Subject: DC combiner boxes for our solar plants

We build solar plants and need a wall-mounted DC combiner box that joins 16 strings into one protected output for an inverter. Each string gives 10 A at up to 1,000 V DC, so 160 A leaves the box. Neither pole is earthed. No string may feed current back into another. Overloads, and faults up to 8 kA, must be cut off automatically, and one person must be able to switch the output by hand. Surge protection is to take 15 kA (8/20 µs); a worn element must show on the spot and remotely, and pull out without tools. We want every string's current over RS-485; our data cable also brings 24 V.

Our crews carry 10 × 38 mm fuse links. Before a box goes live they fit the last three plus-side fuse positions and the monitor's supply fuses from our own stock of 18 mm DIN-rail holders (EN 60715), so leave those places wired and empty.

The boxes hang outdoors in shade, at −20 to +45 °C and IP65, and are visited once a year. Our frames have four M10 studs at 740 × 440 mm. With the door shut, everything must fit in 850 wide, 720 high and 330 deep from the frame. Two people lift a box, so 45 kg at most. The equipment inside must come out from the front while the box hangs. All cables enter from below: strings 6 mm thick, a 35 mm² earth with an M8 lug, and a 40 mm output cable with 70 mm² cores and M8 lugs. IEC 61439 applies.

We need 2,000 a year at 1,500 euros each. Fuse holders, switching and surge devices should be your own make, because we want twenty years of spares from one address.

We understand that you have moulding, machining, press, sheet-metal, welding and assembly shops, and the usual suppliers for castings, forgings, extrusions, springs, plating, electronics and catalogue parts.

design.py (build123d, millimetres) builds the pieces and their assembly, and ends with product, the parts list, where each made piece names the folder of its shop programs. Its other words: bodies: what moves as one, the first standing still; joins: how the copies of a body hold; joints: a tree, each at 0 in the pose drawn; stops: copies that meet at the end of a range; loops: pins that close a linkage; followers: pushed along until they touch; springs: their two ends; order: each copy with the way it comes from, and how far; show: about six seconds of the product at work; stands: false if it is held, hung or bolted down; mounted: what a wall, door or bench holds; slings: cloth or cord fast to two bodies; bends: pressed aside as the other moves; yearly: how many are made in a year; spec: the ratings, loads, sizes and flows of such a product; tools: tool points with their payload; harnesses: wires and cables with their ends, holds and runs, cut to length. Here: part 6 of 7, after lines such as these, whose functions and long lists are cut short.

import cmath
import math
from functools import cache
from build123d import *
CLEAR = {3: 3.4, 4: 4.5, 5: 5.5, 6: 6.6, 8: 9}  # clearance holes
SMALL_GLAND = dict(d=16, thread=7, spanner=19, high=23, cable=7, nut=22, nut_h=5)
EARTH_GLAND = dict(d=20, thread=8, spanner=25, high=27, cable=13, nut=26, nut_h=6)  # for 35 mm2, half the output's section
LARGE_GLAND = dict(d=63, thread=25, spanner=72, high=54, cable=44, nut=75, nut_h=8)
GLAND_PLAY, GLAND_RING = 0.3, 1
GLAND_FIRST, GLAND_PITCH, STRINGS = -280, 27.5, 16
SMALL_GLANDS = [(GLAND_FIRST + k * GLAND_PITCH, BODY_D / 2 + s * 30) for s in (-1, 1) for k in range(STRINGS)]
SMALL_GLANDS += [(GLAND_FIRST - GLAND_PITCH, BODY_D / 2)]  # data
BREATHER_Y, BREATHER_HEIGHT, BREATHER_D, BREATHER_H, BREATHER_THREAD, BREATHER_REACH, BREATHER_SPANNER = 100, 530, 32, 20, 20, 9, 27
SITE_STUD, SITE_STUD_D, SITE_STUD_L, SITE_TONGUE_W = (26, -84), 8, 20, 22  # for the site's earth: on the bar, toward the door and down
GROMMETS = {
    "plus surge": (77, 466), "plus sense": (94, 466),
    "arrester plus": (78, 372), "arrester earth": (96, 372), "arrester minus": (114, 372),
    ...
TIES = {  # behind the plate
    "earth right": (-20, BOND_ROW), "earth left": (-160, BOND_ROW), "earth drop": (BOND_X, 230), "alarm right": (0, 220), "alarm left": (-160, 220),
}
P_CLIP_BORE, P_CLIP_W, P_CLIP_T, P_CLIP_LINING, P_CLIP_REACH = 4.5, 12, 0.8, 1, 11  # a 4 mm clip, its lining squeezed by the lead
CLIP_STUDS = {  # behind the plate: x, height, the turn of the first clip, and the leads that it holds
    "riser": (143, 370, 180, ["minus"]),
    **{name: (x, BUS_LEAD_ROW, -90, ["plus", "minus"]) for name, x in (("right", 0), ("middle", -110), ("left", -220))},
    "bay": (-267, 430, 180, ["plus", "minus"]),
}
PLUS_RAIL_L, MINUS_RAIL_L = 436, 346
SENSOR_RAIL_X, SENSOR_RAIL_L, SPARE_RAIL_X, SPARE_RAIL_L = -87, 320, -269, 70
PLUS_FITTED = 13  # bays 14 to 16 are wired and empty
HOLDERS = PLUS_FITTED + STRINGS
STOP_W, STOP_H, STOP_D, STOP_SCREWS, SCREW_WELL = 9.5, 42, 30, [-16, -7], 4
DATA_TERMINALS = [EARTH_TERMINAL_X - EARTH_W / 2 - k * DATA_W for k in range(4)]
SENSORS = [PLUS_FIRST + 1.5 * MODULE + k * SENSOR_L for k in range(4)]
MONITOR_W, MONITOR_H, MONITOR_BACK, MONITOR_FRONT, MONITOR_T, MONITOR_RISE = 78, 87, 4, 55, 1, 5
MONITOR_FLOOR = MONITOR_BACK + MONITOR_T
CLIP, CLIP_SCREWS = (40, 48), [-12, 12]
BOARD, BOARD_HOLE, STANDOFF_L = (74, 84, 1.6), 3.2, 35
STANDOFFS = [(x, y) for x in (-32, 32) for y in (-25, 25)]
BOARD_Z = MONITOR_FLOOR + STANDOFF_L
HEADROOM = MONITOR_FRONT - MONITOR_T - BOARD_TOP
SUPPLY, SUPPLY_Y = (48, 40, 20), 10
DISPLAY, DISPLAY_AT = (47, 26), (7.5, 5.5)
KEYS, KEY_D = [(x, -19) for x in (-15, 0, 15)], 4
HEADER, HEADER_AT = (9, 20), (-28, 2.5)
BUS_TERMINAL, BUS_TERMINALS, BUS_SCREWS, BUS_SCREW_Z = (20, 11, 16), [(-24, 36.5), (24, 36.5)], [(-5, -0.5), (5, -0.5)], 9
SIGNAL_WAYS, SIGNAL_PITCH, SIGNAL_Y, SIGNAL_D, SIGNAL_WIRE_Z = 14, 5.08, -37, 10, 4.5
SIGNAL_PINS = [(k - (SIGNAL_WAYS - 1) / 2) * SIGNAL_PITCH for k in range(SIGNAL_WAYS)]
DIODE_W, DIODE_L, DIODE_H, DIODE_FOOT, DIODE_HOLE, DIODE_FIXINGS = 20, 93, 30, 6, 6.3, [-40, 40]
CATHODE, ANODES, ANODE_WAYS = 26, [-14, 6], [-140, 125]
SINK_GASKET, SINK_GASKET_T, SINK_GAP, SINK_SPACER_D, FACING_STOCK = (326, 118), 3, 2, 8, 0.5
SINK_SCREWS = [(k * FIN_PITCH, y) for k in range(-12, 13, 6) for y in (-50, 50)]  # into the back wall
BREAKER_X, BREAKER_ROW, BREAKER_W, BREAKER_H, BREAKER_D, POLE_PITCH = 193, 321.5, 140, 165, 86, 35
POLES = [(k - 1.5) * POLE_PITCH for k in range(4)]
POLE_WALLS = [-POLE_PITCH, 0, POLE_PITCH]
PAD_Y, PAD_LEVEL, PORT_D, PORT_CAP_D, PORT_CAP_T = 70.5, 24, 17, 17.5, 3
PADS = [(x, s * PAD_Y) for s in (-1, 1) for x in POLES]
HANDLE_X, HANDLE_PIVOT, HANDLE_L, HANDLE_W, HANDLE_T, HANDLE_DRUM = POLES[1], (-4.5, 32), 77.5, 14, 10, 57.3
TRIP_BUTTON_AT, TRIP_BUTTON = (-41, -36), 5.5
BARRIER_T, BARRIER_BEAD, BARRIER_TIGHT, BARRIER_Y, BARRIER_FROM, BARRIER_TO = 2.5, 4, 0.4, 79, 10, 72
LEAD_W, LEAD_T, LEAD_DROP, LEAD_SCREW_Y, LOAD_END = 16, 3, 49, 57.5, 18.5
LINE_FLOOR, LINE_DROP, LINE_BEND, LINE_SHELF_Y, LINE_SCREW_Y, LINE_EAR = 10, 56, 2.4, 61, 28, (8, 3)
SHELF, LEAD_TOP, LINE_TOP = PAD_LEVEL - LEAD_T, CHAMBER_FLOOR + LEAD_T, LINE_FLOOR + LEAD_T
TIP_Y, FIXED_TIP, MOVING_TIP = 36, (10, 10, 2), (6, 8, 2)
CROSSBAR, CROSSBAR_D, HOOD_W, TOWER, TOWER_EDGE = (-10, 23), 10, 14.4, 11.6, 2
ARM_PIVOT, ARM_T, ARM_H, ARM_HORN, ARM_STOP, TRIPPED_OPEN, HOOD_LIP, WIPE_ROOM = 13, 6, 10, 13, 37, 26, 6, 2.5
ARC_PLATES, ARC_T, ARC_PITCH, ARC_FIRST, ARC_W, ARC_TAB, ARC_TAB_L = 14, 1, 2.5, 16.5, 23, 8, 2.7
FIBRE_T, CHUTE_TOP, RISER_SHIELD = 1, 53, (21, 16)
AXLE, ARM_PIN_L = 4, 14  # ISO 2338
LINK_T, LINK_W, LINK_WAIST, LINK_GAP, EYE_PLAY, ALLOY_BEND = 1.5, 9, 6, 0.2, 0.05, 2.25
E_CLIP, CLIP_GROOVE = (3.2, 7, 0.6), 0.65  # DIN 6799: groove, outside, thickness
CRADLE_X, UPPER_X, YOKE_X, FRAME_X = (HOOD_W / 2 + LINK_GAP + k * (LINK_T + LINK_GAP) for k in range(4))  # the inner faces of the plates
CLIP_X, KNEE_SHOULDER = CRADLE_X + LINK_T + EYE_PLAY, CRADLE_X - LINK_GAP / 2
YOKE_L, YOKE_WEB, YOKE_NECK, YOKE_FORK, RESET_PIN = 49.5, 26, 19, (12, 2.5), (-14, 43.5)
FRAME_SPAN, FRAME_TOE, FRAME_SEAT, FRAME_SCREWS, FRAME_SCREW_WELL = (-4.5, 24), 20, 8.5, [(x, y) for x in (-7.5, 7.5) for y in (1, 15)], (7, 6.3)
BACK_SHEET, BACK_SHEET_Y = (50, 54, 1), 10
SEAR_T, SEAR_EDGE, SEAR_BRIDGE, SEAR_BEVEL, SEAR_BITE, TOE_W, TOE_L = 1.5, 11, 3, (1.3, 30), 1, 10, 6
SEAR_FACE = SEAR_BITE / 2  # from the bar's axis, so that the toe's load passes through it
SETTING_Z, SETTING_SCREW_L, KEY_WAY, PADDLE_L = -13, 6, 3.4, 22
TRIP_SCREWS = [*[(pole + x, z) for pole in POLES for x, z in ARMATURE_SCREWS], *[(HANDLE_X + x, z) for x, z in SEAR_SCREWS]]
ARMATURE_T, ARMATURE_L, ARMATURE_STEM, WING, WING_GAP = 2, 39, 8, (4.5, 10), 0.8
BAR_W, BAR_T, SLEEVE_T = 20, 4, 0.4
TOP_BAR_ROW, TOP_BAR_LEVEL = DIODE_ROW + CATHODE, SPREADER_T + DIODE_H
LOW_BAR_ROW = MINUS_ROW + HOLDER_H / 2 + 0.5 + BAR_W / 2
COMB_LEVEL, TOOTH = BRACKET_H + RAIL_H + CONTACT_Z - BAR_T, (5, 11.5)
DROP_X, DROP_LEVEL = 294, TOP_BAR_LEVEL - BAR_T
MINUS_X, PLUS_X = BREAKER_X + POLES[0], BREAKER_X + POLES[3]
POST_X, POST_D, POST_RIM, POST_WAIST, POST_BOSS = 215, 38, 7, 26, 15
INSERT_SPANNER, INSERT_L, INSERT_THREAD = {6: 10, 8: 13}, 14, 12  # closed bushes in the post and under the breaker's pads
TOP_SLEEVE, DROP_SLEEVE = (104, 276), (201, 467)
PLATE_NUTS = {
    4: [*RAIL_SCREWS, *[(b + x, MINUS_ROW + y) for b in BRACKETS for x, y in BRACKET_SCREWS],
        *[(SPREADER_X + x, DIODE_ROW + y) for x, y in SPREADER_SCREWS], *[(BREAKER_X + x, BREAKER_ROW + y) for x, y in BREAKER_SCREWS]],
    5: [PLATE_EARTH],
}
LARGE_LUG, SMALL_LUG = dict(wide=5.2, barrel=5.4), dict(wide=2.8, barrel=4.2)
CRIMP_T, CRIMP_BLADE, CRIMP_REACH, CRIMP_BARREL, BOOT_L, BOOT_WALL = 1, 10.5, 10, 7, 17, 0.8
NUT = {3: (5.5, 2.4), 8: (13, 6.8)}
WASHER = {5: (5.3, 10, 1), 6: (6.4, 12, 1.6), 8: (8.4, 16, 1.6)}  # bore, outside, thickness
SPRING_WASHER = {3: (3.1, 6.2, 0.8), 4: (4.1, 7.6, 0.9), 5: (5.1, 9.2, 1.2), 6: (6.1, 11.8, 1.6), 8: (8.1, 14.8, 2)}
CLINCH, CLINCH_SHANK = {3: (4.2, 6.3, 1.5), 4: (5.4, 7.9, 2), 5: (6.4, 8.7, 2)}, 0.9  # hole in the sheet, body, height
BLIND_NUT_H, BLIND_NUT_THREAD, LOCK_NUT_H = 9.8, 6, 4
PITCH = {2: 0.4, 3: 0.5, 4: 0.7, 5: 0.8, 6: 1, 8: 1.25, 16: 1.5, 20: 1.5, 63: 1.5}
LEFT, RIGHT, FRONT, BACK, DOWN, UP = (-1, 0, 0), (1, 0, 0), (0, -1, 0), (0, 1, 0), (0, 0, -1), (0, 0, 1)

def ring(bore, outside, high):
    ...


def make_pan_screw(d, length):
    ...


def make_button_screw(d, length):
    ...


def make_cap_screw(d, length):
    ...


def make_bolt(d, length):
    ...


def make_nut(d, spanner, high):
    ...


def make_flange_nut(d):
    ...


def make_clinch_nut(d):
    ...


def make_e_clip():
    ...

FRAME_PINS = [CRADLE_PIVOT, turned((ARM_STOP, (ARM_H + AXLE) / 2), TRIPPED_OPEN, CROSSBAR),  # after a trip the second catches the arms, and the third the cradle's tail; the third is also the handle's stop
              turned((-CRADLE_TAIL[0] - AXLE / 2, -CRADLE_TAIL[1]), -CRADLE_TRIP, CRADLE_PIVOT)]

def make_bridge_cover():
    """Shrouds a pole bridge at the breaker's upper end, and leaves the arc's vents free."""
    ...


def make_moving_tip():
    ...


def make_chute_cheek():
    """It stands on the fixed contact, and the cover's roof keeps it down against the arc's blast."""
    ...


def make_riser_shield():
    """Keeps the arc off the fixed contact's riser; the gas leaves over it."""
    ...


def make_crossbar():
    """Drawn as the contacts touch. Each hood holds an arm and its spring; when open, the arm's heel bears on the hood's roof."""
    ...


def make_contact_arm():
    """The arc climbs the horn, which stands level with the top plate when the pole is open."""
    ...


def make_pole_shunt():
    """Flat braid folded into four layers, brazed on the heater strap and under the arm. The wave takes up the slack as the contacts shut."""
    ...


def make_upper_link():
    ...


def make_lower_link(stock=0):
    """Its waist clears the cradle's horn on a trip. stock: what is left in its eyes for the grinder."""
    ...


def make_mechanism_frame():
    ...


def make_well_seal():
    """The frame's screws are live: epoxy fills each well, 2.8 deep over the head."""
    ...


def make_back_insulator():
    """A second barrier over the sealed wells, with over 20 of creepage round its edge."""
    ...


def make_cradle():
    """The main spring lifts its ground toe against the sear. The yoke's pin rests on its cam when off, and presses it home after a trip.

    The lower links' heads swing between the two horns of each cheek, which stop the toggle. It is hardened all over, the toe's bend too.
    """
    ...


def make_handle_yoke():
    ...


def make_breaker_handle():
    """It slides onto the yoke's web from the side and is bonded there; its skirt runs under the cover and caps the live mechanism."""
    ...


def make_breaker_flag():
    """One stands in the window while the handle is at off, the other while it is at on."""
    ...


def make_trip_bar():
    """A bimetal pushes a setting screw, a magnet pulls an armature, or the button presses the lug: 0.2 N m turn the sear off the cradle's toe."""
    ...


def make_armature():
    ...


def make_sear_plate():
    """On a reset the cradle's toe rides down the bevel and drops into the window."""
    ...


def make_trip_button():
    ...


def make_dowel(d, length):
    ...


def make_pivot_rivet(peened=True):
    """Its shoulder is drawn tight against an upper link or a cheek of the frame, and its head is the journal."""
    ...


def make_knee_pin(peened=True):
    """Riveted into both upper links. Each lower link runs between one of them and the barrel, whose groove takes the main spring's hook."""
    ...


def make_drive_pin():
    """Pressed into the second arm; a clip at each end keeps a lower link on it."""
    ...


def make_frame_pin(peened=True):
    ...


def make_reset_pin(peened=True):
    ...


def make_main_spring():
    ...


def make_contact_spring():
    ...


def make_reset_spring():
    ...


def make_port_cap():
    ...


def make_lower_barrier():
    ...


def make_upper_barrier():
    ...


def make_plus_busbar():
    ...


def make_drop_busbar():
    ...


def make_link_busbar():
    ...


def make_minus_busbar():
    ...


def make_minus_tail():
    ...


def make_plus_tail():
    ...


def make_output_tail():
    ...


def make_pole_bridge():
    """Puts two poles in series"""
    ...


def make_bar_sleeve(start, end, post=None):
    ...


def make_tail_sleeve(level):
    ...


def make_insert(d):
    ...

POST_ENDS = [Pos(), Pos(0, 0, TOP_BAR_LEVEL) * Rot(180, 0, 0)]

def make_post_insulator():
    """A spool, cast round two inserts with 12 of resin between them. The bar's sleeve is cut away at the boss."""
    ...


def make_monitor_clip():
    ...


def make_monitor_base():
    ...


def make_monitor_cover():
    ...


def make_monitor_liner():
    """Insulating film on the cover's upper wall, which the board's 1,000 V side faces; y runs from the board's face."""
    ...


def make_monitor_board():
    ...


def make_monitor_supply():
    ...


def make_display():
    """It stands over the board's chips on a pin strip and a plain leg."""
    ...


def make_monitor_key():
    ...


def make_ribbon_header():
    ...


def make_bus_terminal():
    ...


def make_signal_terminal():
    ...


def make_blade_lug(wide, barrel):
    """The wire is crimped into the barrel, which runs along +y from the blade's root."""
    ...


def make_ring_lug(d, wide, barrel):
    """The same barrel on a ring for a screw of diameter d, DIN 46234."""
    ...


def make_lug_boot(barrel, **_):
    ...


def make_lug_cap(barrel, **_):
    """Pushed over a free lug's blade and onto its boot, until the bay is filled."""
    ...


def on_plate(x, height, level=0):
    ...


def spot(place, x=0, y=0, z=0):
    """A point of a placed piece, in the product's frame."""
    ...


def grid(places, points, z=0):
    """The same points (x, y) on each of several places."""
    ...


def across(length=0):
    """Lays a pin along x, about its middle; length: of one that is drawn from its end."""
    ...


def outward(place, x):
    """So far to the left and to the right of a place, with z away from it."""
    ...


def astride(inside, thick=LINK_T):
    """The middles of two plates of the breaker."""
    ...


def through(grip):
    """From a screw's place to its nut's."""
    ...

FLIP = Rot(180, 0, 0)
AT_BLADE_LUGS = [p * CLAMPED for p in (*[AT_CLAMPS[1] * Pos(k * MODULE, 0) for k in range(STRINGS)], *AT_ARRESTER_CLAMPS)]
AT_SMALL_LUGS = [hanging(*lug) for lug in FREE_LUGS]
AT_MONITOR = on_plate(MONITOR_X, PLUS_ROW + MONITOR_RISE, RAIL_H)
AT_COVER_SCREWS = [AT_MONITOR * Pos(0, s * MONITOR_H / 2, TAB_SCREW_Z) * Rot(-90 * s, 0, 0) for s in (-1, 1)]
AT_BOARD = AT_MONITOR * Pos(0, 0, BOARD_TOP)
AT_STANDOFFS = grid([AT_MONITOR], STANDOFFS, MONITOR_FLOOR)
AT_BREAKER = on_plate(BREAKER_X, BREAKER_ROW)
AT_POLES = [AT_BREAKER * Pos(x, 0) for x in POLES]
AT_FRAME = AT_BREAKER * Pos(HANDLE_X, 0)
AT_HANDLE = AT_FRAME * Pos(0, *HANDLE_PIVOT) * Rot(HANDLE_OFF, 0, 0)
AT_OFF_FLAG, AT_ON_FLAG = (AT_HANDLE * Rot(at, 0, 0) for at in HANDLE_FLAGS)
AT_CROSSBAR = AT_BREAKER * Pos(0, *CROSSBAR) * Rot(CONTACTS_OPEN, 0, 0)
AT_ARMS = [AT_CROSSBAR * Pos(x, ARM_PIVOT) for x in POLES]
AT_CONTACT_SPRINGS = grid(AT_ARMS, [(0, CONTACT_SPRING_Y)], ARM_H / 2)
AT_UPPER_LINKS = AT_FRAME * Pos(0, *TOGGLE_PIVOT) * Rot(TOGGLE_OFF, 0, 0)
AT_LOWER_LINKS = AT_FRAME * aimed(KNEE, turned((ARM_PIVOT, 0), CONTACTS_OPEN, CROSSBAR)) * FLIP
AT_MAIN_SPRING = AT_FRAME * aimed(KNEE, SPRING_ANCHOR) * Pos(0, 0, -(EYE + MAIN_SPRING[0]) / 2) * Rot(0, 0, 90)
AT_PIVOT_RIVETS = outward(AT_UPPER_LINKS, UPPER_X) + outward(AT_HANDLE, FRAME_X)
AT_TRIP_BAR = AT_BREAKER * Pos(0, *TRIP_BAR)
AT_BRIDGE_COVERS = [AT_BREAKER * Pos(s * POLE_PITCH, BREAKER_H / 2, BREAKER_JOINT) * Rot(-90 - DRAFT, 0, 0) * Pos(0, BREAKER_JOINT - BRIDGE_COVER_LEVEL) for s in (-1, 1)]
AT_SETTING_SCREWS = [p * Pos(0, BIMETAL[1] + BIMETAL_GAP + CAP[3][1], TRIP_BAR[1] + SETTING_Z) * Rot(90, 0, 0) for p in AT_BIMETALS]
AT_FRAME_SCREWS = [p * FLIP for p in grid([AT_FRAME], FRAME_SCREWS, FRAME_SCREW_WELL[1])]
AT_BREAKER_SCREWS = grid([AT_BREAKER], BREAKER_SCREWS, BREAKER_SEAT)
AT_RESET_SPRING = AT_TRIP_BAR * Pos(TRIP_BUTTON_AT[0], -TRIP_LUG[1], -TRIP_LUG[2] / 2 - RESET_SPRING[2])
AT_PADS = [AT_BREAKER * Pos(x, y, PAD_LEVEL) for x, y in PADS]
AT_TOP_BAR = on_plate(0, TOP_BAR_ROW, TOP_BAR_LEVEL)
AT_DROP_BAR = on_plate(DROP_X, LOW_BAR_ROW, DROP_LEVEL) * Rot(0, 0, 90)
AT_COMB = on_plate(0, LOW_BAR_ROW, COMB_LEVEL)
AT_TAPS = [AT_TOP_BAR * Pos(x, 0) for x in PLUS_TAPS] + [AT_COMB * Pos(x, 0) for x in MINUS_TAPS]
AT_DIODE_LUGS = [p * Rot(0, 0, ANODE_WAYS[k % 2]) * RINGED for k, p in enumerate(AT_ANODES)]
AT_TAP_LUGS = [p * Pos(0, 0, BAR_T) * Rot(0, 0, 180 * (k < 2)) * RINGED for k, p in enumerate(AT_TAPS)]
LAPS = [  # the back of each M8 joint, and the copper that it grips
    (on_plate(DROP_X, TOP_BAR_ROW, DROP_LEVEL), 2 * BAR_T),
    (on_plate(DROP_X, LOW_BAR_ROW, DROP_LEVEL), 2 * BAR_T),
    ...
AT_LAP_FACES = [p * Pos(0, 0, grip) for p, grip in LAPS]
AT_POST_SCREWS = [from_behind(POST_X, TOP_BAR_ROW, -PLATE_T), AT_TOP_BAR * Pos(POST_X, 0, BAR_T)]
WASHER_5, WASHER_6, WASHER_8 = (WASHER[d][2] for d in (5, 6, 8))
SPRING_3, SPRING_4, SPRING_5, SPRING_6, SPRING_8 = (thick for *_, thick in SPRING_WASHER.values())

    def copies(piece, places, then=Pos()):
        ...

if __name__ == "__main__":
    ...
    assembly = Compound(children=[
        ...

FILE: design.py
        *copies(make_chute_cheek(), grid(AT_POLES, astride(ARC_W / 2, FIBRE_T))),  # Chute cheek
        *copies(make_riser_shield(), AT_POLES, Pos(0, LINE_DROP - LEAD_T / 2, LINE_TOP + LEAD_T + RISER_SHIELD[1] / 2) * Rot(90, 0, 0)),  # Riser shield
        AT_CROSSBAR * make_crossbar(),  # Crossbar-1
        *copies(make_contact_arm(), AT_ARMS),  # Contact arm
        *copies(make_moving_tip(), AT_ARMS, Pos(0, TIP_Y - CROSSBAR[0] - ARM_PIVOT, LINE_TOP + FIXED_TIP[2] - CROSSBAR[1])),  # Moving tip
        *copies(make_pole_shunt(), AT_POLES),  # Pole shunt
        *copies(make_contact_spring(), AT_CONTACT_SPRINGS),  # Contact spring
        *copies(make_dowel(AXLE, ARM_PIN_L), [AT_ARMS[0], *AT_ARMS[2:]], across(ARM_PIN_L)),  # Arm pin
        AT_ARMS[1] * across() * make_drive_pin(),  # Drive pin-1
        *copies(make_e_clip(), outward(AT_ARMS[1], CLIP_X), Rot(0, 0, -90)),  # Drive clip
        AT_FRAME * make_mechanism_frame(),  # Mechanism frame-1
        *copies(make_clinch_nut(3), grid([AT_FRAME], FRAME_SCREWS, FRAME_SEAT + LINK_T)),  # Frame nut
        *copies(ring(*SPRING_WASHER[3]), AT_FRAME_SCREWS),  # Frame lock washer
        *copies(make_button_screw(3, 6), AT_FRAME_SCREWS, Pos(0, 0, SPRING_3)),  # Frame screw
        *copies(make_well_seal(), AT_FRAME_SCREWS),  # Well seal
        AT_FRAME * Pos(0, BACK_SHEET_Y) * make_back_insulator(),  # Back insulator-1
        AT_FRAME * make_cradle(),  # Cradle-1
        *copies(make_frame_pin(), [AT_FRAME * Pos(0, *at) for at in FRAME_PINS], across()),  # Frame pin
        *copies(make_upper_link(), [AT_UPPER_LINKS * Rot(0, 0, 180), AT_UPPER_LINKS], Pos(UPPER_X + LINK_T / 2, 0)),  # Upper link
        *copies(make_lower_link(), grid([AT_LOWER_LINKS], astride(CRADLE_X))),  # Lower link
        AT_LOWER_LINKS * across() * make_knee_pin(),  # Knee pin-1
        *copies(make_pivot_rivet(), AT_PIVOT_RIVETS),  # Pivot rivet
        AT_MAIN_SPRING * make_main_spring(),  # Main spring-1
        AT_HANDLE * make_handle_yoke(),  # Handle yoke-1
        AT_HANDLE * Pos(0, *RESET_PIN) * across() * make_reset_pin(),  # Reset pin-1
        AT_HANDLE * make_breaker_handle(),  # Breaker handle-1
        AT_OFF_FLAG * make_breaker_flag(),  # Off flag-1
        AT_ON_FLAG * make_breaker_flag(),  # On flag-1
        AT_TRIP_BAR * make_trip_bar(),  # Trip bar-1
        AT_TRIP_BAR * Pos(HANDLE_X, SEAR_FACE - SEAR_T) * make_sear_plate(),  # Sear plate-1
        *copies(make_armature(), [AT_TRIP_BAR * Pos(x, 0) for x in POLES]),  # Armature
        *copies(make_pan_screw(2.2, 6.5), [AT_TRIP_BAR * Pos(x, SEAR_FACE if z > 0 else ARMATURE_T, z) for x, z in TRIP_SCREWS], Rot(-90, 0, 0)),  # Trip screw
        *copies(make_cap_screw(3, SETTING_SCREW_L), AT_SETTING_SCREWS),  # Setting screw
        AT_RESET_SPRING * make_reset_spring(),  # Reset spring-1
        AT_BREAKER * Pos(*TRIP_BUTTON_AT) * make_trip_button(),  # Trip button-1
        *copies(ring(*SPRING_WASHER[4]), AT_BREAKER_SCREWS),  # Breaker lock washer
        *copies(make_pan_screw(4, 40), AT_BREAKER_SCREWS, Pos(0, 0, SPRING_4)),  # Breaker screw
        *copies(ring(*SPRING_WASHER[8]), AT_PADS, Pos(0, 0, BAR_T)),  # Pad washer
        *copies(make_cap_screw(8, 20), AT_PADS, Pos(0, 0, BAR_T + SPRING_8)),  # Pad screw
        *copies(make_port_cap(), AT_PADS[4:], Pos(0, 0, BREAKER_D - PAD_LEVEL)),  # Port cap
        *copies(make_lower_barrier(), grid([AT_BREAKER], [(x, -BARRIER_Y) for x in POLE_WALLS], BARRIER_FROM), Rot(0, 0, 180)),  # Lower barrier
        AT_BREAKER * Pos(0, BARRIER_Y, BARRIER_FROM) * make_upper_barrier(),  # Upper barrier-1

        AT_TOP_BAR * make_plus_busbar(),  # Plus busbar-1
        AT_TOP_BAR * make_bar_sleeve(*TOP_SLEEVE, post=POST_X),  # Top sleeve-1
        AT_DROP_BAR * make_drop_busbar(),  # Drop busbar-1
        AT_DROP_BAR * make_bar_sleeve(*[h - LOW_BAR_ROW for h in DROP_SLEEVE]),  # Drop sleeve-1
        on_plate(PLUS_X, LOW_BAR_ROW, TOP_BAR_LEVEL) * make_link_busbar(),  # Link busbar-1
        AT_COMB * make_minus_busbar(),  # Minus busbar-1
        AT_PADS[0] * make_minus_tail(),  # Minus tail-1
        AT_PADS[0] * make_tail_sleeve(COMB_LEVEL - BAR_T),  # Minus sleeve-1
        AT_PADS[3] * make_plus_tail(),  # Plus tail-1
        AT_PADS[3] * make_tail_sleeve(DROP_LEVEL),  # Plus sleeve-1
        *copies(make_output_tail(), AT_PADS[1:3]),  # Output tail
        *copies(make_bridge_cover(), AT_BRIDGE_COVERS),  # Bridge cover
        *copies(make_pole_bridge(), grid([AT_BREAKER], [(s * POLE_PITCH, PAD_Y) for s in (-1, 1)], PAD_LEVEL)),  # Pole bridge
        on_plate(POST_X, TOP_BAR_ROW) * make_post_insulator(),  # Post insulator-1
        *copies(make_insert(6), [on_plate(POST_X, TOP_BAR_ROW) * end for end in POST_ENDS]),  # Post insert
        *copies(ring(*WASHER[6]), AT_POST_SCREWS),  # Post washer
        *copies(ring(*SPRING_WASHER[6]), AT_POST_SCREWS, Pos(0, 0, WASHER_6)),  # Post lock washer
        *copies(make_pan_screw(6, 14), AT_POST_SCREWS, Pos(0, 0, WASHER_6 + SPRING_6)),  # Post screw
        *copies(make_bolt(6, 12), AT_TAPS, FLIP),  # Tap bolt
        *copies(make_flange_nut(6), AT_TAPS, Pos(0, 0, BAR_T + CRIMP_T)),  # Tap nut
        *copies(make_bolt(8, 20), [p for p, _ in LAPS], FLIP),  # Bar bolt
        *copies(ring(*WASHER[8]), AT_LAP_FACES),  # Bar washer
        *copies(ring(*SPRING_WASHER[8]), AT_LAP_FACES, Pos(0, 0, WASHER_8)),  # Bar lock washer
        *copies(make_nut(8, *NUT[8]), AT_LAP_FACES, Pos(0, 0, WASHER_8 + SPRING_8)),  # Bar nut

        AT_MONITOR * make_monitor_base(),  # Monitor base-1
        AT_MONITOR * make_monitor_cover(),  # Monitor cover-1
        AT_BOARD * Pos(0, MONITOR_H / 2 - MONITOR_T) * Rot(90, 0, 0) * make_monitor_liner(),  # Monitor liner-1
        *copies(make_clinch_nut(3), AT_COVER_SCREWS, through(2 * MONITOR_T)),  # Cover nut
        *copies(make_pan_screw(3, 5), AT_COVER_SCREWS),  # Cover screw
        AT_MONITOR * Pos(0, -MONITOR_RISE) * make_monitor_clip(),  # Monitor clip-1
        *copies(make_pan_screw(3, 5), grid([AT_MONITOR], [(x, -MONITOR_RISE) for x in CLIP_SCREWS], MONITOR_FLOOR)),  # Clip screw
        *copies(make_nut(3, NUT[3][0], STANDOFF_L), AT_STANDOFFS),  # Standoff
        *copies(make_pan_screw(3, 6), AT_STANDOFFS, through(MONITOR_T)),  # Standoff screw
        *copies(make_pan_screw(3, 6), grid([AT_BOARD], STANDOFFS)),  # Board screw
        AT_MONITOR * Pos(0, 0, BOARD_Z) * make_monitor_board(),  # Monitor board-1
        AT_MONITOR * Pos(0, SUPPLY_Y, BOARD_Z) * FLIP * make_monitor_supply(),  # Monitor supply-1
        AT_BOARD * Pos(*DISPLAY_AT) * make_display(),  # Display-1
        *copies(make_monitor_key(), grid([AT_BOARD], KEYS)),  # Monitor key
        AT_BOARD * Pos(*HEADER_AT) * make_ribbon_header(),  # Ribbon header-1
        *copies(make_bus_terminal(), grid([AT_BOARD], BUS_TERMINALS)),  # Bus terminal
        *copies(make_pan_screw(3, 4), grid(grid([AT_BOARD], BUS_TERMINALS), BUS_SCREWS, BUS_SCREW_Z)),  # Bus screw
        AT_BOARD * Pos(0, SIGNAL_Y) * make_signal_terminal(),  # Signal terminal-1
        *copies(make_pan_screw(2, 3), grid([AT_BOARD], [(x, SIGNAL_Y) for x in SIGNAL_PINS], HEADROOM - 3)),  # Signal screw

        *copies(make_blade_lug(**LARGE_LUG), AT_BLADE_LUGS),  # Blade lug
        *copies(make_ring_lug(5, **LARGE_LUG), AT_DIODE_LUGS),  # Diode lug
        *copies(make_ring_lug(6, **LARGE_LUG), AT_TAP_LUGS[::2]),  # Surge lug
        *copies(make_lug_boot(**LARGE_LUG), [*AT_DIODE_LUGS, *AT_BLADE_LUGS[:-2], AT_TAP_LUGS[0]]),  # Red boot
        AT_BLADE_LUGS[-2] * make_lug_boot(**LARGE_LUG),  # Yellow boot-1
        *copies(make_lug_boot(**LARGE_LUG), [AT_BLADE_LUGS[-1], AT_TAP_LUGS[2]]),  # Blue boot
        *copies(make_ring_lug(6, **SMALL_LUG), AT_TAP_LUGS[1::2]),  # Sense lug
        *copies(make_blade_lug(**SMALL_LUG), AT_SMALL_LUGS),  # Small lug
        *copies(make_lug_boot(**SMALL_LUG), [*AT_SMALL_LUGS[::2], AT_TAP_LUGS[1]]),  # Small red boot
        *copies(make_lug_boot(**SMALL_LUG), [*AT_SMALL_LUGS[1::2], AT_TAP_LUGS[3]]),  # Small blue boot
        *copies(make_lug_cap(**LARGE_LUG), AT_BLADE_LUGS[PLUS_FITTED:STRINGS]),  # Lug cap
        *copies(make_lug_cap(**SMALL_LUG), AT_SMALL_LUGS),  # Small lug cap
    ])


# ================================================================ product
def each(piece, last, first=1):
    return [f"{piece}-{n}" for n in range(first, last + 1)]


def pair(piece, n):
    """The nth two copies."""
    return each(piece, 2 * n, 2 * n - 1)


def four(piece, n):
    return each(piece, 4 * n, 4 * n - 3)


def chute_plates(n):
    return each("Arc plate", n * ARC_PLATES)[-ARC_PLATES:]


def made(material, finish, *pieces, **more):
    return {p: {"folder": p.lower().replace(" ", "_"), "material": material, "finish": finish, **more} for p in pieces}


def standard(size, *pieces):
    return {p: {"bought": size} for p in pieces}


def bought(name, material, finish, grams, *threads, **more):
    return {"bought": name, "material": material, "finish": finish, "grams": grams, **({"threads": list(threads)} if threads else {}), **more}


def thread(d, start, end, x=0, y=0, male=False):
    return {"male": male, "d": d, "pitch": PITCH[d], "from": [x, y, start], "to": [x, y, end]}


def weld_stud(d, length, grams):
    return bought(f"weld stud M{d} x {length}, ISO 13918 PT, steel 4.8", "mild steel S235", "zinc steel", grams, thread(d, 2, length, male=True))


def flange_nut(d, grams):
    return bought(f"serrated flange nut M{d}, class 8, zinc plated, DIN 6923", "steel, class 8", "zinc steel", grams, thread(d, 0, d))


def blind_nut(d, grams):
    return bought(f"self-clinching blind nut M{d}, closed end, for sheet from 1 mm", "steel, hardened", "zinc steel", grams, thread(d, -CLINCH_SHANK, BLIND_NUT_THREAD))


def lock_washers(d, grams, *pieces):
    sizes = " x ".join(map(str, SPRING_WASHER[d]))
    return {p: bought(f"spring lock washer M{d}, DIN 127 B, {sizes}", "spring steel", "zinc steel", grams) for p in pieces}


def rail(length):
    return bought(f"DIN rail EN 60715 35 x 7.5, slotted, {length} long", "steel DC01", "#a8975a metal", round(0.31 * length))


def shrink_sleeve(colour, length, finish):
    return bought(f"heat-shrink busbar sleeve 20, 1 kV, {colour}, {length} long", "rubber", finish, round(0.025 * length, 1))


def put(what, way=None, travel=30, **more):
    step = {"put": [what] if isinstance(what, str) else what, **more}
    return {**step, "from": list(way), "travel": travel} if way else step


def group(name, *steps):
    return {"group": name, "steps": list(steps)}


def locked(name, last, way, travel=30):
    return [put(each(f"{name} {p}", last), way, travel) for p in ("lock washer", "screw")]


def against(way):
    return [-v for v in way]


GREY, PLATE_GREY, BLACK = "#d6d7d5 paint", "#b9bcbb paint", "#1c1c1e paint"
IVORY, PALE, NYLON, SLATE, RED, GREEN = "#dcdad5 plastic", "#cfd0d2 plastic", "#b4b6b8 plastic", "#4a4c53 plastic", "#b02a3a plastic", "#7cc47f plastic"
GLAND = "solar cable gland M16 x 1.5, cable 4 to 7 mm, UV-proof nylon, IP68"
SITE_GLAND = "solar cable gland M20 x 1.5, cable 7 to 13 mm, UV-proof nylon, IP68"
OUTPUT_GLAND = "cable gland M63 x 1.5, long thread, cable 34 to 45 mm, nylon, IP68"
BREATHER = "membrane breather M20 x 1.5, nylon, IP68"
HINGE = "cabinet hinge 50 x 42, 180 degrees, die-cast zinc, 20 kg a pair"
LATCH = "toggle latch 110 x 27, wire bail, black, 750 N"
BOOT_COLOURS = {"Red": "#d81e24 plastic", "Yellow": "#c99a2a plastic", "Blue": "#22408f plastic"}

PIECES = {
    **made("steel DC01", GREY, "Body shell", "Floor panel", "Header panel", "Rain hood", "Door", "Sink guard"),
    **made("mild steel S235", GREY, "Wall lug"),
    **made("steel DC01", PLATE_GREY, "Mounting plate", "Rail bracket"),
    **made("steel DC01", BLACK, "Monitor base", "Monitor cover"),
    **made("mild steel S235", "zinc steel", "Plate spacer"),
    **made("sintered steel", "zinc steel", "Terminal cage", "Arrester cage", "Earth cage", folder="terminal_cage"),
    **made("alloy steel 42CrMo4", "zinc steel", "Data cage"),
    **made("foam", "#c9c9c7 rubber", "Door gasket"),
    **made("foam", "black rubber", "Sink gasket"),
    **made("rubber EPDM", "black rubber", "Lower barrier", "Upper barrier"),
    **made("aluminium 6063-T6", "aluminium", "Heat spreader", "Heat sink"),
    **made("copper ETP", "tin", "Plus busbar", "Drop busbar", "Link busbar", "Minus busbar", "Minus tail", "Plus tail", "Output tail", "Pole bridge", "Earth bar"),
    **made("PC V0", IVORY, "Holder left shell", "Holder right shell", "Fuse carrier"),
    **made("PC", "#8e1616 plastic", "Indicator lens"),
    **made("PA6 V0", IVORY, "Rail catch", flexible=True),
    **made("phosphor bronze", "silver", "Upper contact", "Lower contact", flexible=True),
    **made("polyester film", "#c9ae14 plastic", "Row label", "Output label"),
    **made("polyester film", "#a81c22 plastic", "Earth label"),
    **made("polyester film", "black plastic", "Monitor liner"),
    **made("FR4", "green", "Monitor board", "Alarm board", "Sensor board"),
    **made("FR4", "#c8b878 plastic", "Diode barrier"),
    "Gland body": bought(GLAND, "PA6", NYLON, 3.3, thread(16, GLAND_RING, -SMALL_GLAND["thread"], male=True)),
    "Gland seal": bought(GLAND, "rubber", "black rubber", 1),
    "Gland cap": bought(GLAND, "PA6", NYLON, 2.1),
    "Gland locknut": bought(GLAND, "PA6", NYLON, 1.3, thread(16, 0, SMALL_GLAND["nut_h"])),
    "Earth gland body": bought(SITE_GLAND, "PA6", NYLON, 6.5, thread(20, GLAND_RING, -EARTH_GLAND["thread"], male=True)),
    "Earth gland seal": bought(SITE_GLAND, "rubber", "black rubber", 2.1),
    "Earth gland cap": bought(SITE_GLAND, "PA6", NYLON, 4.2),
    "Earth gland locknut": bought(SITE_GLAND, "PA6", NYLON, 2, thread(20, 0, EARTH_GLAND["nut_h"])),
    "Output gland body": bought(OUTPUT_GLAND, "PA6", NYLON, 75, thread(63, GLAND_RING, -LARGE_GLAND["thread"], male=True)),
    "Output gland seal": bought(OUTPUT_GLAND, "rubber", "black rubber", 28),
    "Output gland cap": bought(OUTPUT_GLAND, "PA6", NYLON, 60),
    "Output gland locknut": bought(OUTPUT_GLAND, "PA6", NYLON, 17, thread(63, 0, LARGE_GLAND["nut_h"])),
    "Breather": bought(BREATHER, "PA6", IVORY, 12, thread(20, GLAND_RING, -BREATHER_REACH, male=True)),
    "Breather seal": bought(BREATHER, "rubber", "black rubber", 0.3),
    "Breather locknut": bought(BREATHER, "PA6", IVORY, 2, thread(20, 0, 6)),
    "Hinge body leaf": bought(HINGE, "zinc", BLACK, 45),
    "Hinge door leaf": bought(HINGE, "zinc", BLACK, 52),
    "Hinge pin": bought(HINGE, "stainless steel 304", "stainless steel", 5),
    "Latch base": bought(LATCH, "stainless steel 304", "stainless steel", 15),
    "Latch lever": bought(LATCH, "zinc", BLACK, 22),
    "Latch bail": bought(LATCH, "stainless steel 304", "stainless steel", 11),
    "Latch keeper": bought("catch plate for toggle latch, 20 wide, black, 1000 N", "zinc", BLACK, 6),
    "Plus rail": rail(PLUS_RAIL_L),
    "Minus rail": rail(MINUS_RAIL_L),
    "Sensor rail": rail(SENSOR_RAIL_L),
    "Spare rail": rail(SPARE_RAIL_L),
    "End stop": bought("end clamp for DIN rail, 9.5 wide", "PA6 V0", "#8f9296 plastic", 12, *[thread(3, STOP_D - SCREW_WELL, STOP_D - 14, y=y) for y in STOP_SCREWS]),
    **made("PA6 V0", "#8f9296 plastic", "Data housing"),
    **made("PA6 V0", "#c9b21a plastic", "Earth shell"),
    **made("brass C260", "tin", "Data bar", "Earth foot"),
    **made("copper ETP", "tin", "Earth bridge"),
    **made("structural steel S355", "zinc steel", "Earth claw", "Claw nut"),
    "Data ferrule": bought("wire end ferrule 0.5 mm2 x 10, DIN 46228-4", "copper ETP", "tin", 0.1),
    "Earth ferrule": bought("wire end ferrule 6 mm2 x 12, DIN 46228-4", "copper ETP", BOOT_COLOURS["Yellow"], 0.4),
    "Grommet": bought("rubber grommet for a 10 mm hole, 10 x 7, 2 mm panel", "rubber", "black rubber", 0.5, flexible=True),
    "Tie mount": bought("adhesive cable tie mount 19 x 19, nylon", "PA6", "white plastic", 0.7),
    "Lead clip": bought(f"P-clip DIN 3016-1, 4 x {P_CLIP_W}, steel with EPDM lining for 120 C, M5", "steel DC01", "zinc steel", 4),
    "Fuse link": bought("fuse 10x38 gPV 15 A 1000 V DC, 20 kA", "ceramic with silver-plated copper caps", "white ceramic", 8),
    "Indicator lamp": bought("blown-fuse indicator LED with resistor and spring leads, 1000 V 0.3 W", "PC", "clear", 0.3),
    **made("PC V0", "#222224 plastic", "Sensor upper half", "Sensor lower half"),
    **made("ceramic ferrite MnZn", "dark grey ceramic", "Sensor core"),
    "Hall sensor": bought("linear Hall sensor DRV5055A1, TO-92, 100 mV/mT, 5 V 0.03 W", "epoxy", "black plastic", 0.1),
    "Sensor header": bought("IDC box header 10 pins, 2.54 mm, right-angled", "PBT-GF30 V0", "black plastic", 2),
    "Sensor socket": bought("pcb socket 10 pins, 2.54 mm, right-angled", "PBT-GF30 V0", "black plastic", 2),
    "Sensor end cap": bought("dust cap 20 x 9", "PA6 V0", "black plastic", 1.2),
    "Temperature probe": bought("NTC surface probe 10k with leads", "epoxy", "black plastic", 1),
    "Diode module": bought("twin diode module 20 mm, common cathode, 55 A 1600 V, insulated base, 20 W", "PBT-GF30 V0 on copper", "#1e1e20 plastic", 110,
                           *[thread(5, DIODE_H, DIODE_H - 10, y=y) for y in (*ANODES, CATHODE)]),
    **made("PC V0", PALE, "Arrester floor", set=True),
    **made("PC V0", PALE, "Arrester housing"),
    **made("PBT-GF30 V0", "#f0561a plastic", "Cartridge case"),
    **made("PBT-GF30 V0", RED, "Cartridge chassis", set=True),
    **made("PBT-GF30 V0", "#2f7a35 plastic", "Indicator lever"),
    **made("copper ETP", "tin", "Line strap", "Star bar", "Plug blade", "Solder link"),
    **made("phosphor bronze", "tin", "Blade socket", flexible=True),
    **made("stainless steel 304", "stainless steel", "Disconnect spring"),
    "Varistor": bought("varistor 34 x 34 with tabs, 510 V DC, 20 kA nominal, 40 kA maximum", "ceramic ZnO varistor", "#c8b878 plastic", 30),
    "Cartridge braid": bought("copper braid 4 mm2, 34 long, compacted ends", "copper wire fabric", "copper", 1.2, flexible=True),
    "Alarm switch": bought("tact switch PTS645SM43, 6 x 6, 4.3 high, gull wing, 1.6 N", "PA6", "black plastic", 0.3),
    "Alarm header": bought("pcb header, 3 poles, pluggable 3.81", "PA6 V0", "#3f8a55 plastic", 1.5),
    "Alarm terminal": bought("screw plug, 3 poles, pluggable 3.81", "PA6 V0", "#3f8a55 plastic", 2),
    **made("BMC", SLATE, "Breaker base", "Breaker cover", "Crossbar", "Trip bar"),
    **made("BMC", "#77797e plastic", "Breaker handle"),
    **made("PC V0", "#2c2d31 plastic", "Bridge cover"),
    **made("melamine", "white plastic", "Trip button"),
    **made("PA6 V0", "#1f8a4c plastic", "Off flag", folder="breaker_flag"),
    **made("PA6 V0", RED, "On flag", folder="breaker_flag"),
    **made("rubber EPDM", "#4a4c53 rubber", "Port cap"),
    **made("copper ETP", "silver", "Fixed contact", "Contact arm"),
    **made("nickel silver", "silver", "Heater strap"),
    **made("silver contact AgSnO2", "silver", "Fixed tip", "Moving tip"),
    **made("bimetal strip steel", "stainless steel", "Bimetal"),
    **made("steel DC01", "zinc steel", "Armature", "Arc plate"),
    **made("mild steel S235", "tin", "Magnet yoke"),
    **made("structural steel S355", "blackened steel", "Mechanism frame", "Upper link"),
    **made("case-hardening steel 16MnCr5", "blackened steel", "Cradle", "Handle yoke", "Lower link", "Sear plate"),
    **made("vulcanised fibre", "#8a3a2a plastic", "Chute cheek", "Riser shield"),
    **made("PC V0", "black plastic", "Back insulator"),
    **made("cast epoxy", "black plastic", "Well seal"),
    **made("alloy steel 42CrMo4", "blackened steel", "Pivot rivet", "Knee pin", "Reset pin", "Frame pin", set=True),

    **made("alloy steel 42CrMo4", "blackened steel", "Drive pin"),
    **made("spring steel", "blackened steel", "Main spring", "Contact spring", "Reset spring"),
    "Pole shunt": bought("flat copper braid 36 mm2 in four layers, 16 wide, 60 long", "copper wire fabric", "copper", 20, flexible=True),
    **made("cast epoxy", "#b8191f plastic", "Post insulator"),
    **{p: bought(f"moulded-in bush M{d} x {INSERT_L}, closed, hexagon, DIN 16903", "brass C360", "brass", grams, thread(d, 0, INSERT_THREAD))
       for p, d, grams in (("Post insert", 6, 7), ("Pad nut", 8, 11))},
    "Top sleeve": shrink_sleeve("red", TOP_SLEEVE[1] - TOP_SLEEVE[0], RED),
    "Drop sleeve": shrink_sleeve("red", DROP_SLEEVE[1] - DROP_SLEEVE[0], RED),
    "Plus sleeve": shrink_sleeve("red", 40, RED),
    "Minus sleeve": shrink_sleeve("blue", 45, "#0f4f8f plastic"),
    "Monitor clip": bought("DIN rail clip 40 x 48, with two brass inserts M3", "PA6-GF30 V0", "black plastic", 14, *[thread(3, MONITOR_BACK, 0, x) for x in CLIP_SCREWS]),
    "Monitor supply": bought("DC-DC converter module, 200 to 1000 V in, 24 V 5 W out", "potted module", "black plastic", 65),
    "Display": bought("graphic LCD module 128 x 64, 51 x 30, 3.3 V 0.1 W", "glass", "#6b94a3 plastic", 18),
    "Monitor key": bought("tact switch 6 x 6, long stem", "PA6", "black plastic", 0.4),
    "Ribbon header": bought("IDC box header 10 pins, 2.54 mm", "PBT-GF30 V0", "black plastic", 2),
    "Bus terminal": bought("terminal block, 2 poles, pcb 10.16 mm, 1000 V", "PA6 V0", GREEN, 6, *[thread(3, BUS_SCREW_Z, BUS_SCREW_Z - 2.7, *at) for at in BUS_SCREWS]),
    "Signal terminal": bought("terminal block, 14 poles, pcb 5.08 mm, 1.5 mm2, 300 V, 10 A", "PA6 V0", GREEN, 14, *[thread(2, HEADROOM - 3, HEADROOM - 6.4, x) for x in SIGNAL_PINS]),
    "Standoff": bought("hexagon standoff M3 x 35, female-female, 5.5 across flats, brass", "brass C360", "brass", 6, thread(3, 0, STANDOFF_L)),
    **{p: bought(f"crimp {kind} mm2, tinned", "copper ETP", "tin", grams) for p, kind, grams in (
        ("Blade lug", "blade lug 6", 1.3), ("Small lug", "blade lug 2.5", 0.9),
        ("Diode lug", "ring lug 5-6", 1.6), ("Surge lug", "ring lug 6-6", 1.8), ("Sense lug", "ring lug 6-2.5", 1.5))},
    **{f"{colour} boot": bought(f"insulating boot for a 6 mm2 lug, {colour.lower()}", "soft PVC", finish, 0.3) for colour, finish in BOOT_COLOURS.items()},
    **{f"Small {colour.lower()} boot": bought(f"insulating boot for a 2.5 mm2 lug, {colour.lower()}", "soft PVC", BOOT_COLOURS[colour], 0.2) for colour in ("Red", "Blue")},
    **{p: bought(f"push-on insulating cap {size}, black", "soft PVC", "black plastic", grams) for p, size, grams in (("Lug cap", "7 x 16", 0.5), ("Small lug cap", "5.7 x 16", 0.4))},
    "Plate stud": weld_stud(6, 30, 5.5),
    "Bonding stud": weld_stud(6, 16, 3),
    "Earth stud": weld_stud(6, 12, 2.3),
    **{p: weld_stud(5, 12, 1.6) for p in ("Clip stud", "Guard stud")},
    **{p: flange_nut(5, 2.1) for p in ("Hinge nut", "Clip nut", "Guard nut")},
    **{p: flange_nut(6, 3.8) for p in ("Plate nut", "Earth nut", "Bonding nut", "Tap nut")},
    **lock_washers(3, 0.1, "Frame lock washer", "Claw lock washer"),
    **lock_washers(4, 0.2, *[f"{p} lock washer" for p in ("Breaker", "Latch", "Rail", "Bracket", "Spreader", "Sink")]),
    **lock_washers(5, 0.4, "Module lock washer", "Anode lock washer", "Cathode lock washer", "Earth lock washer"),
    **lock_washers(6, 0.8, "Post lock washer"),
    **lock_washers(8, 1.6, "Pad washer", "Bar lock washer", "Site earth lock washer"),
    "Hinge blind nut": blind_nut(5, 1.5),
    "Latch nut": blind_nut(4, 1.2),
    "Sink nut": blind_nut(4, 1.2),
    "Sink spacer": bought(f"spacer for M4, {SINK_SPACER_D} x {CLEAR[4]} x {SINK_GAP}, stainless steel", "stainless steel 304", "stainless steel", 0.5),
    **standard("CLINCH M3", "Frame nut", "Cover nut"),
    **standard("CLINCH M4", "Plate clinch nut", "Bracket nut"),
    **standard("CLINCH M5", "Earth clinch nut"),
    **standard(f"STUD M{SITE_STUD_D}x{SITE_STUD_L}", "Site earth stud"),
    **standard("ISO4762 M3x6", "Setting screw"),
    **standard("ISO7045 M2x3", "Signal screw"),
    **standard("ISO7045 M3x4", "Bus screw"),
    **standard("ISO7045 M3x5", "Clip screw", "Cover screw"),
    **standard("ISO7045 M3x6", "Standoff screw", "Board screw"),
    **standard("ISO7045 M3x8", "End stop screw", "Keeper screw"),
    **standard("ISO7045 M3x25", "Claw screw"),
    **standard("ISO7045 M4x8", "Latch screw", "Bracket screw"),
    **standard("ISO7045 M4x10", "Earth cage screw"),
    **standard("ISO7045 M4x12", "Cage screw", "Arrester screw"),
    **standard("ISO7045 M4x14", "Sink screw"),
    **standard("ISO7045 M4x16", "Spreader screw"),
    **standard("ISO7045 M4x40", "Breaker screw"),
    **standard("ISO7045 M5x8", "Earth screw"),
    **standard("ISO7045 M5x12", "Anode screw"),
    **standard("ISO7045 M5x14", "Cathode screw"),
    **standard("ISO7045 M5x16", "Module screw"),
    **standard("ISO7045 M6x14", "Post screw"),
    **standard("TAPPING 2.2x6.5", "Trip screw"),
    **standard("TAPPING 2.9x9.5", "Strap screw"),
    **standard("TAPPING 2.9x13", "Case screw"),
    **standard(f"ISO2338 {AXLE}x{ARM_PIN_L}", "Arm pin"),
    **standard(f"DIN6799 {E_CLIP[0]}", "Drive clip"),
    **standard("ISO7380 M3x6", "Frame screw"),
    **standard("ISO7380 M4x6", "Rail screw"),
    **standard("ISO10642 M5x14", "Hinge wall screw"),
    **standard("ISO10642 M5x16", "Hinge screw"),
    **standard("ISO10642 M5x45", "Stem screw"),
    **standard("ISO4762 M2.5x10", "Data screw"),
    **standard("ISO4762 M8x20", "Pad screw"),
    **standard("ISO4017 M6x12", "Tap bolt"),
    **standard("ISO4017 M8x20", "Bar bolt"),
    **standard("ISO10511 M3", "Keeper nut"),
    **standard("ISO4032 M8", "Bar nut", "Site earth nut"),
    **standard("ISO7089 M5", "Module washer", "Anode washer", "Cathode washer", "Earth washer"),
    **standard("ISO7089 M6", "Bonding washer", "Post washer"),
    **standard("ISO7089 M8", "Bar washer", "Site earth washer"),
}

EVERY_HOLDER, BOTH, CARTRIDGES, GLANDS = range(1, HOLDERS + 1), (1, 2), (1, 2, 3), len(SMALL_GLANDS)
EVERY_POLE, EVERY_SENSOR, EVERY_TERMINAL = (range(1, len(row) + 1) for row in (POLES, SENSORS, DATA_TERMINALS))
BOOTS = {**dict(zip([*each("Diode lug", STRINGS), *each("Blade lug", STRINGS + 1), "Surge lug-1"], each("Red boot", 2 * STRINGS + 2))),
         f"Blade lug-{STRINGS + 2}": "Yellow boot-1", f"Blade lug-{STRINGS + 3}": "Blue boot-1", "Surge lug-2": "Blue boot-2",
         **dict(zip([*each("Small lug", 4), *each("Sense lug", 2)], [f"Small {colour} boot-{n}" for n in (1, 2, 3) for colour in ("red", "blue")]))}
AT_LUG = {f"{kind} lug-{n}": place for kind, places in (("Blade", AT_BLADE_LUGS), ("Diode", AT_DIODE_LUGS), ("Surge", AT_TAP_LUGS[::2]), ("Sense", AT_TAP_LUGS[1::2]), ("Small", AT_SMALL_LUGS))
          for n, place in enumerate(places, 1)}
LUG_CAPS = dict(zip([*each("Blade lug", STRINGS, PLUS_FITTED + 1), *each("Small lug", 4)], [*each("Lug cap", STRINGS - PLUS_FITTED), *each("Small lug cap", 4)]))
PLATE_CLINCH_NUTS = [*each("Plate clinch nut", len(PLATE_NUTS[4])), "Earth clinch nut-1"]
ARM_PINS = ["Arm pin-1", "Drive pin-1", *each("Arm pin", 3, 2)]
IN_CARTRIDGE = ("Cartridge case", "Cartridge chassis", "Varistor", "Cartridge braid", "Disconnect spring")

BODIES = {
    "box": ["Body shell-1"],
    "door": ["Door-1", "Door gasket-1", "Bonding stud-2", "Bonding washer-2", "Bonding nut-2", *each("Hinge door leaf", 2), *each("Hinge screw", 4),
             *each("Hinge nut", 4), *each("Latch keeper", 2), *each("Keeper screw", 4), *each("Keeper nut", 4)],
    "breaker handle": ["Breaker handle-1", "Off flag-1", "On flag-1", "Handle yoke-1", "Reset pin-1", "Main spring-1"],
    "cradle": ["Cradle-1"],
    "upper links": [*each("Upper link", 2), *each("Pivot rivet", 2), "Knee pin-1"],
    "lower links": each("Lower link", 2),
    "crossbar": ["Crossbar-1", *each("Contact spring", 4)],
    "trip bar": ["Trip bar-1", "Sear plate-1", *each("Armature", 4), *each("Setting screw", 4), *each("Trip screw", len(TRIP_SCREWS))],
    "trip button": ["Trip button-1"],
    **{f"arm {n}": [f"Contact arm-{n}", f"Moving tip-{n}", f"Pole shunt-{n}", pin, *(each("Drive clip", 2) if pin == "Drive pin-1" else [])] for n, pin in enumerate(ARM_PINS, 1)},
    **{f"lever {n}": [f"Latch lever-{n}"] for n in BOTH},
    **{f"bail {n}": [f"Latch bail-{n}"] for n in BOTH},
    **{f"cartridge {n}": [*[f"{p}-{n}" for p in IN_CARTRIDGE], *pair("Plug blade", n)] for n in CARTRIDGES},
    **{f"disconnector {n}": [f"Indicator lever-{n}", f"Solder link-{n}"] for n in CARTRIDGES},
    **{f"carrier {n}": [f"Fuse carrier-{n}", f"Fuse link-{n}", f"Indicator lamp-{n}", f"Indicator lens-{n}"] for n in EVERY_HOLDER},
}

JOINS = [
    # seam welds, spot-welded lugs, stud welds
    *[[p, "Body shell-1", "weld"] for p in ("Floor panel-1", "Header panel-1", "Rain hood-1", *each("Wall lug", 4), *each("Plate stud", 4), *each("Earth stud", 2), "Bonding stud-1", *each("Guard stud", 4))],
    ["Rain hood-1", "Header panel-1", "weld"],
    ["Bonding stud-2", "Door-1", "weld"],
    *[[p, "Mounting plate-1", "weld"] for p in ("Bonding stud-3", *each("Clip stud", len(CLIP_STUDS)))],
    *[[nut, sheet, "press"] for sheet, nuts in (
        ("Body shell-1", [*each("Hinge blind nut", 4), *each("Latch nut", 4), *each("Sink nut", len(SINK_SCREWS))]), ("Mounting plate-1", PLATE_CLINCH_NUTS),
        ("Earth bar-1", ["Site earth stud-1"]), ("Monitor base-1", each("Cover nut", 2)), ("Mechanism frame-1", each("Frame nut", len(FRAME_SCREWS))),
        *[(f"Rail bracket-{n}", [f"Bracket nut-{n}"]) for n in BOTH]) for nut in nuts],
    ["Door gasket-1", "Door-1", "glue"],
    ["Sink gasket-1", "Heat sink-1", "glue"],
    ["Temperature probe-1", "Rail bracket-1", "glue"],
    *[["Diode barrier-1", p, "glue"] for p in each("Diode module", 8)],
    *[[p, "Mounting plate-1", "glue"] for p in (*each("Row label", 2), *each("Output label", 2), "Earth label-1", *each("Tie mount", len(TIES)))],
    *[[f"Holder right shell-{n}", f"Holder left shell-{n}", "weld"] for n in EVERY_HOLDER],  # ultrasonic
    *[[f"{p}-{n}", f"Fuse carrier-{n}", "glue"] for n in EVERY_HOLDER for p in ("Indicator lamp", "Indicator lens")],
    # breaker
    *[[p, "Breaker base-1", "press"] for p in (*each("Lower barrier", 3), "Upper barrier-1")],
    *[[p, "Breaker cover-1", "press"] for p in each("Port cap", 4)],
    # silver-brazed one at a time between electrodes, neither soft-soldered nor sent through a furnace
    *[[f"{p}-{n}", f"{on}-{n}", "solder"] for n in EVERY_POLE
      for p, on in (("Fixed tip", "Fixed contact"), ("Moving tip", "Contact arm"), ("Bimetal", "Heater strap"), ("Magnet yoke", "Heater strap"),
                    ("Pole shunt", "Heater strap"), ("Pole shunt", "Contact arm"))],
    *[[plate, cheek, "press"] for n in EVERY_POLE for plate in chute_plates(n) for cheek in pair("Chute cheek", n)],
    *[[f"Riser shield-{n}", f"Fixed contact-{n}", "glue"] for n in EVERY_POLE],
    *[[pin, f"Contact arm-{n}", "press"] for n, pin in enumerate(ARM_PINS, 1)],
    *[[p, f"Upper link-{n}", "stake"] for n in BOTH for p in (f"Pivot rivet-{n}", "Knee pin-1")],
    *[[p, "Mechanism frame-1", "stake"] for p in (*each("Frame pin", len(FRAME_PINS)), *each("Pivot rivet", 4, 3))],
    ["Reset pin-1", "Handle yoke-1", "stake"],
    ["Breaker handle-1", "Handle yoke-1", "glue"],
    *[[p, "Breaker handle-1", "glue"] for p in ("Off flag-1", "On flag-1")],
    *[[p, "Breaker base-1", "glue"] for p in ("Back insulator-1", *each("Well seal", len(FRAME_SCREWS)), *each("Bridge cover", 2))],
    *[["Breaker base-1", p, "overmould"] for p in each("Pad nut", len(PADS))],
    *[["Post insulator-1", p, "overmould"] for p in each("Post insert", 2)],
    # on the rails
    *[[f"End stop-{n}", f"{row} rail-1", "clamp"] for n, row in enumerate(("Plus", "Plus", "Minus", "Minus", "Spare"), 1)],
    *[[p, "Minus rail-1", "snap"] for p in each("Data housing", 4)],
    *[[p, "Earth foot-1", "press"] for p in each("Earth shell", 2)],
    *[[p, "Sensor rail-1", "snap"] for p in each("Sensor lower half", 4)],
    *[[f"Rail catch-{n}", "Plus rail-1" if n <= PLUS_FITTED else "Minus rail-1", "snap"] for n in EVERY_HOLDER],
    *[[f"Rail catch-{n}", f"Holder left shell-{n}", "press"] for n in EVERY_HOLDER],  # no fit holds it: its head lies in a T slot between the welded shells
    *[[p, "Mounting plate-1", "snap"] for p in each("Grommet", len(GROMMETS))],
    # arrester: ultrasonic welds in the mouldings, spot welds under the sockets
    ["Arrester floor-1", "Plus rail-1", "snap"],
    ["Arrester housing-1", "Arrester floor-1", "weld"],
    *[["Arrester floor-1", p, "stake"] for p in (*each("Line strap", 3), "Star bar-1")],
    *[[p, "Alarm board-1", "solder"] for p in ("Alarm header-1", *each("Alarm switch", 3))],
    ["Alarm terminal-1", "Alarm header-1", "press"],  # plugged in, and pulled out by hand
    *[join for n in CARTRIDGES for join in (
        [f"Blade socket-{2 * n - 1}", "Star bar-1", "weld"], [f"Blade socket-{2 * n}", f"Line strap-{n}", "weld"],
        [f"Cartridge case-{n}", f"Cartridge chassis-{n}", "weld"], [f"Varistor-{n}", f"Cartridge chassis-{n}", "glue"],
        *[[f"Cartridge chassis-{n}", blade, "stake"] for blade in pair("Plug blade", n)],
        # braid and plain tab are silver-brazed between electrodes
        *[[f"Cartridge braid-{n}", end, "solder"] for end in (f"Plug blade-{2 * n - 1}", f"Solder link-{n}")], [f"Plug blade-{2 * n}", f"Varistor-{n}", "solder"],
        [f"Indicator lever-{n}", f"Solder link-{n}", "press"])],  # no fit holds the link: it sits on a peg, shut in between lever and chassis
    # sensors, fuses, sleeves and monitor
    *[join for n in EVERY_SENSOR for join in (
        [f"Sensor lower half-{n}", f"Sensor upper half-{n}", "weld"], *[[core, f"Sensor upper half-{n}", "glue"] for core in four("Sensor core", n)],
        *[[p, f"Sensor board-{n}", "solder"] for p in (*four("Hall sensor", n), f"Sensor header-{n}", f"Sensor socket-{n}")])],
    ["Sensor end cap-1", "Sensor socket-4", "press"],
    *[[f"Fuse link-{n}", f"Fuse carrier-{n}", "rests"] for n in EVERY_HOLDER],
    ["Monitor clip-1", "Plus rail-1", "clamp"],
    ["Monitor liner-1", "Monitor cover-1", "glue"],
    *[[boot, lug, "press"] for lug, boot in BOOTS.items()],  # stretched over the barrel
    *[[cap, BOOTS[lug], "press"] for lug, cap in LUG_CAPS.items()],  # pulled off when the bay is filled
    *[[f"{sleeve} sleeve-1", f"{bar}-1", "press"] for sleeve, bar in (("Top", "Plus busbar"), ("Drop", "Drop busbar"), ("Plus", "Plus tail"), ("Minus", "Minus tail"))],  # shrunk on by heat
    *[[p, "Monitor board-1", "solder"] for p in ("Monitor supply-1", "Display-1", "Ribbon header-1", "Signal terminal-1", *each("Monitor key", 3), *each("Bus terminal", 2))],
]


def pivot(name, on, moves, place, **more):
    return {"name": name, "type": "hinge", "on": on, "moves": moves, "at": spot(place), "axis": RIGHT, **more}
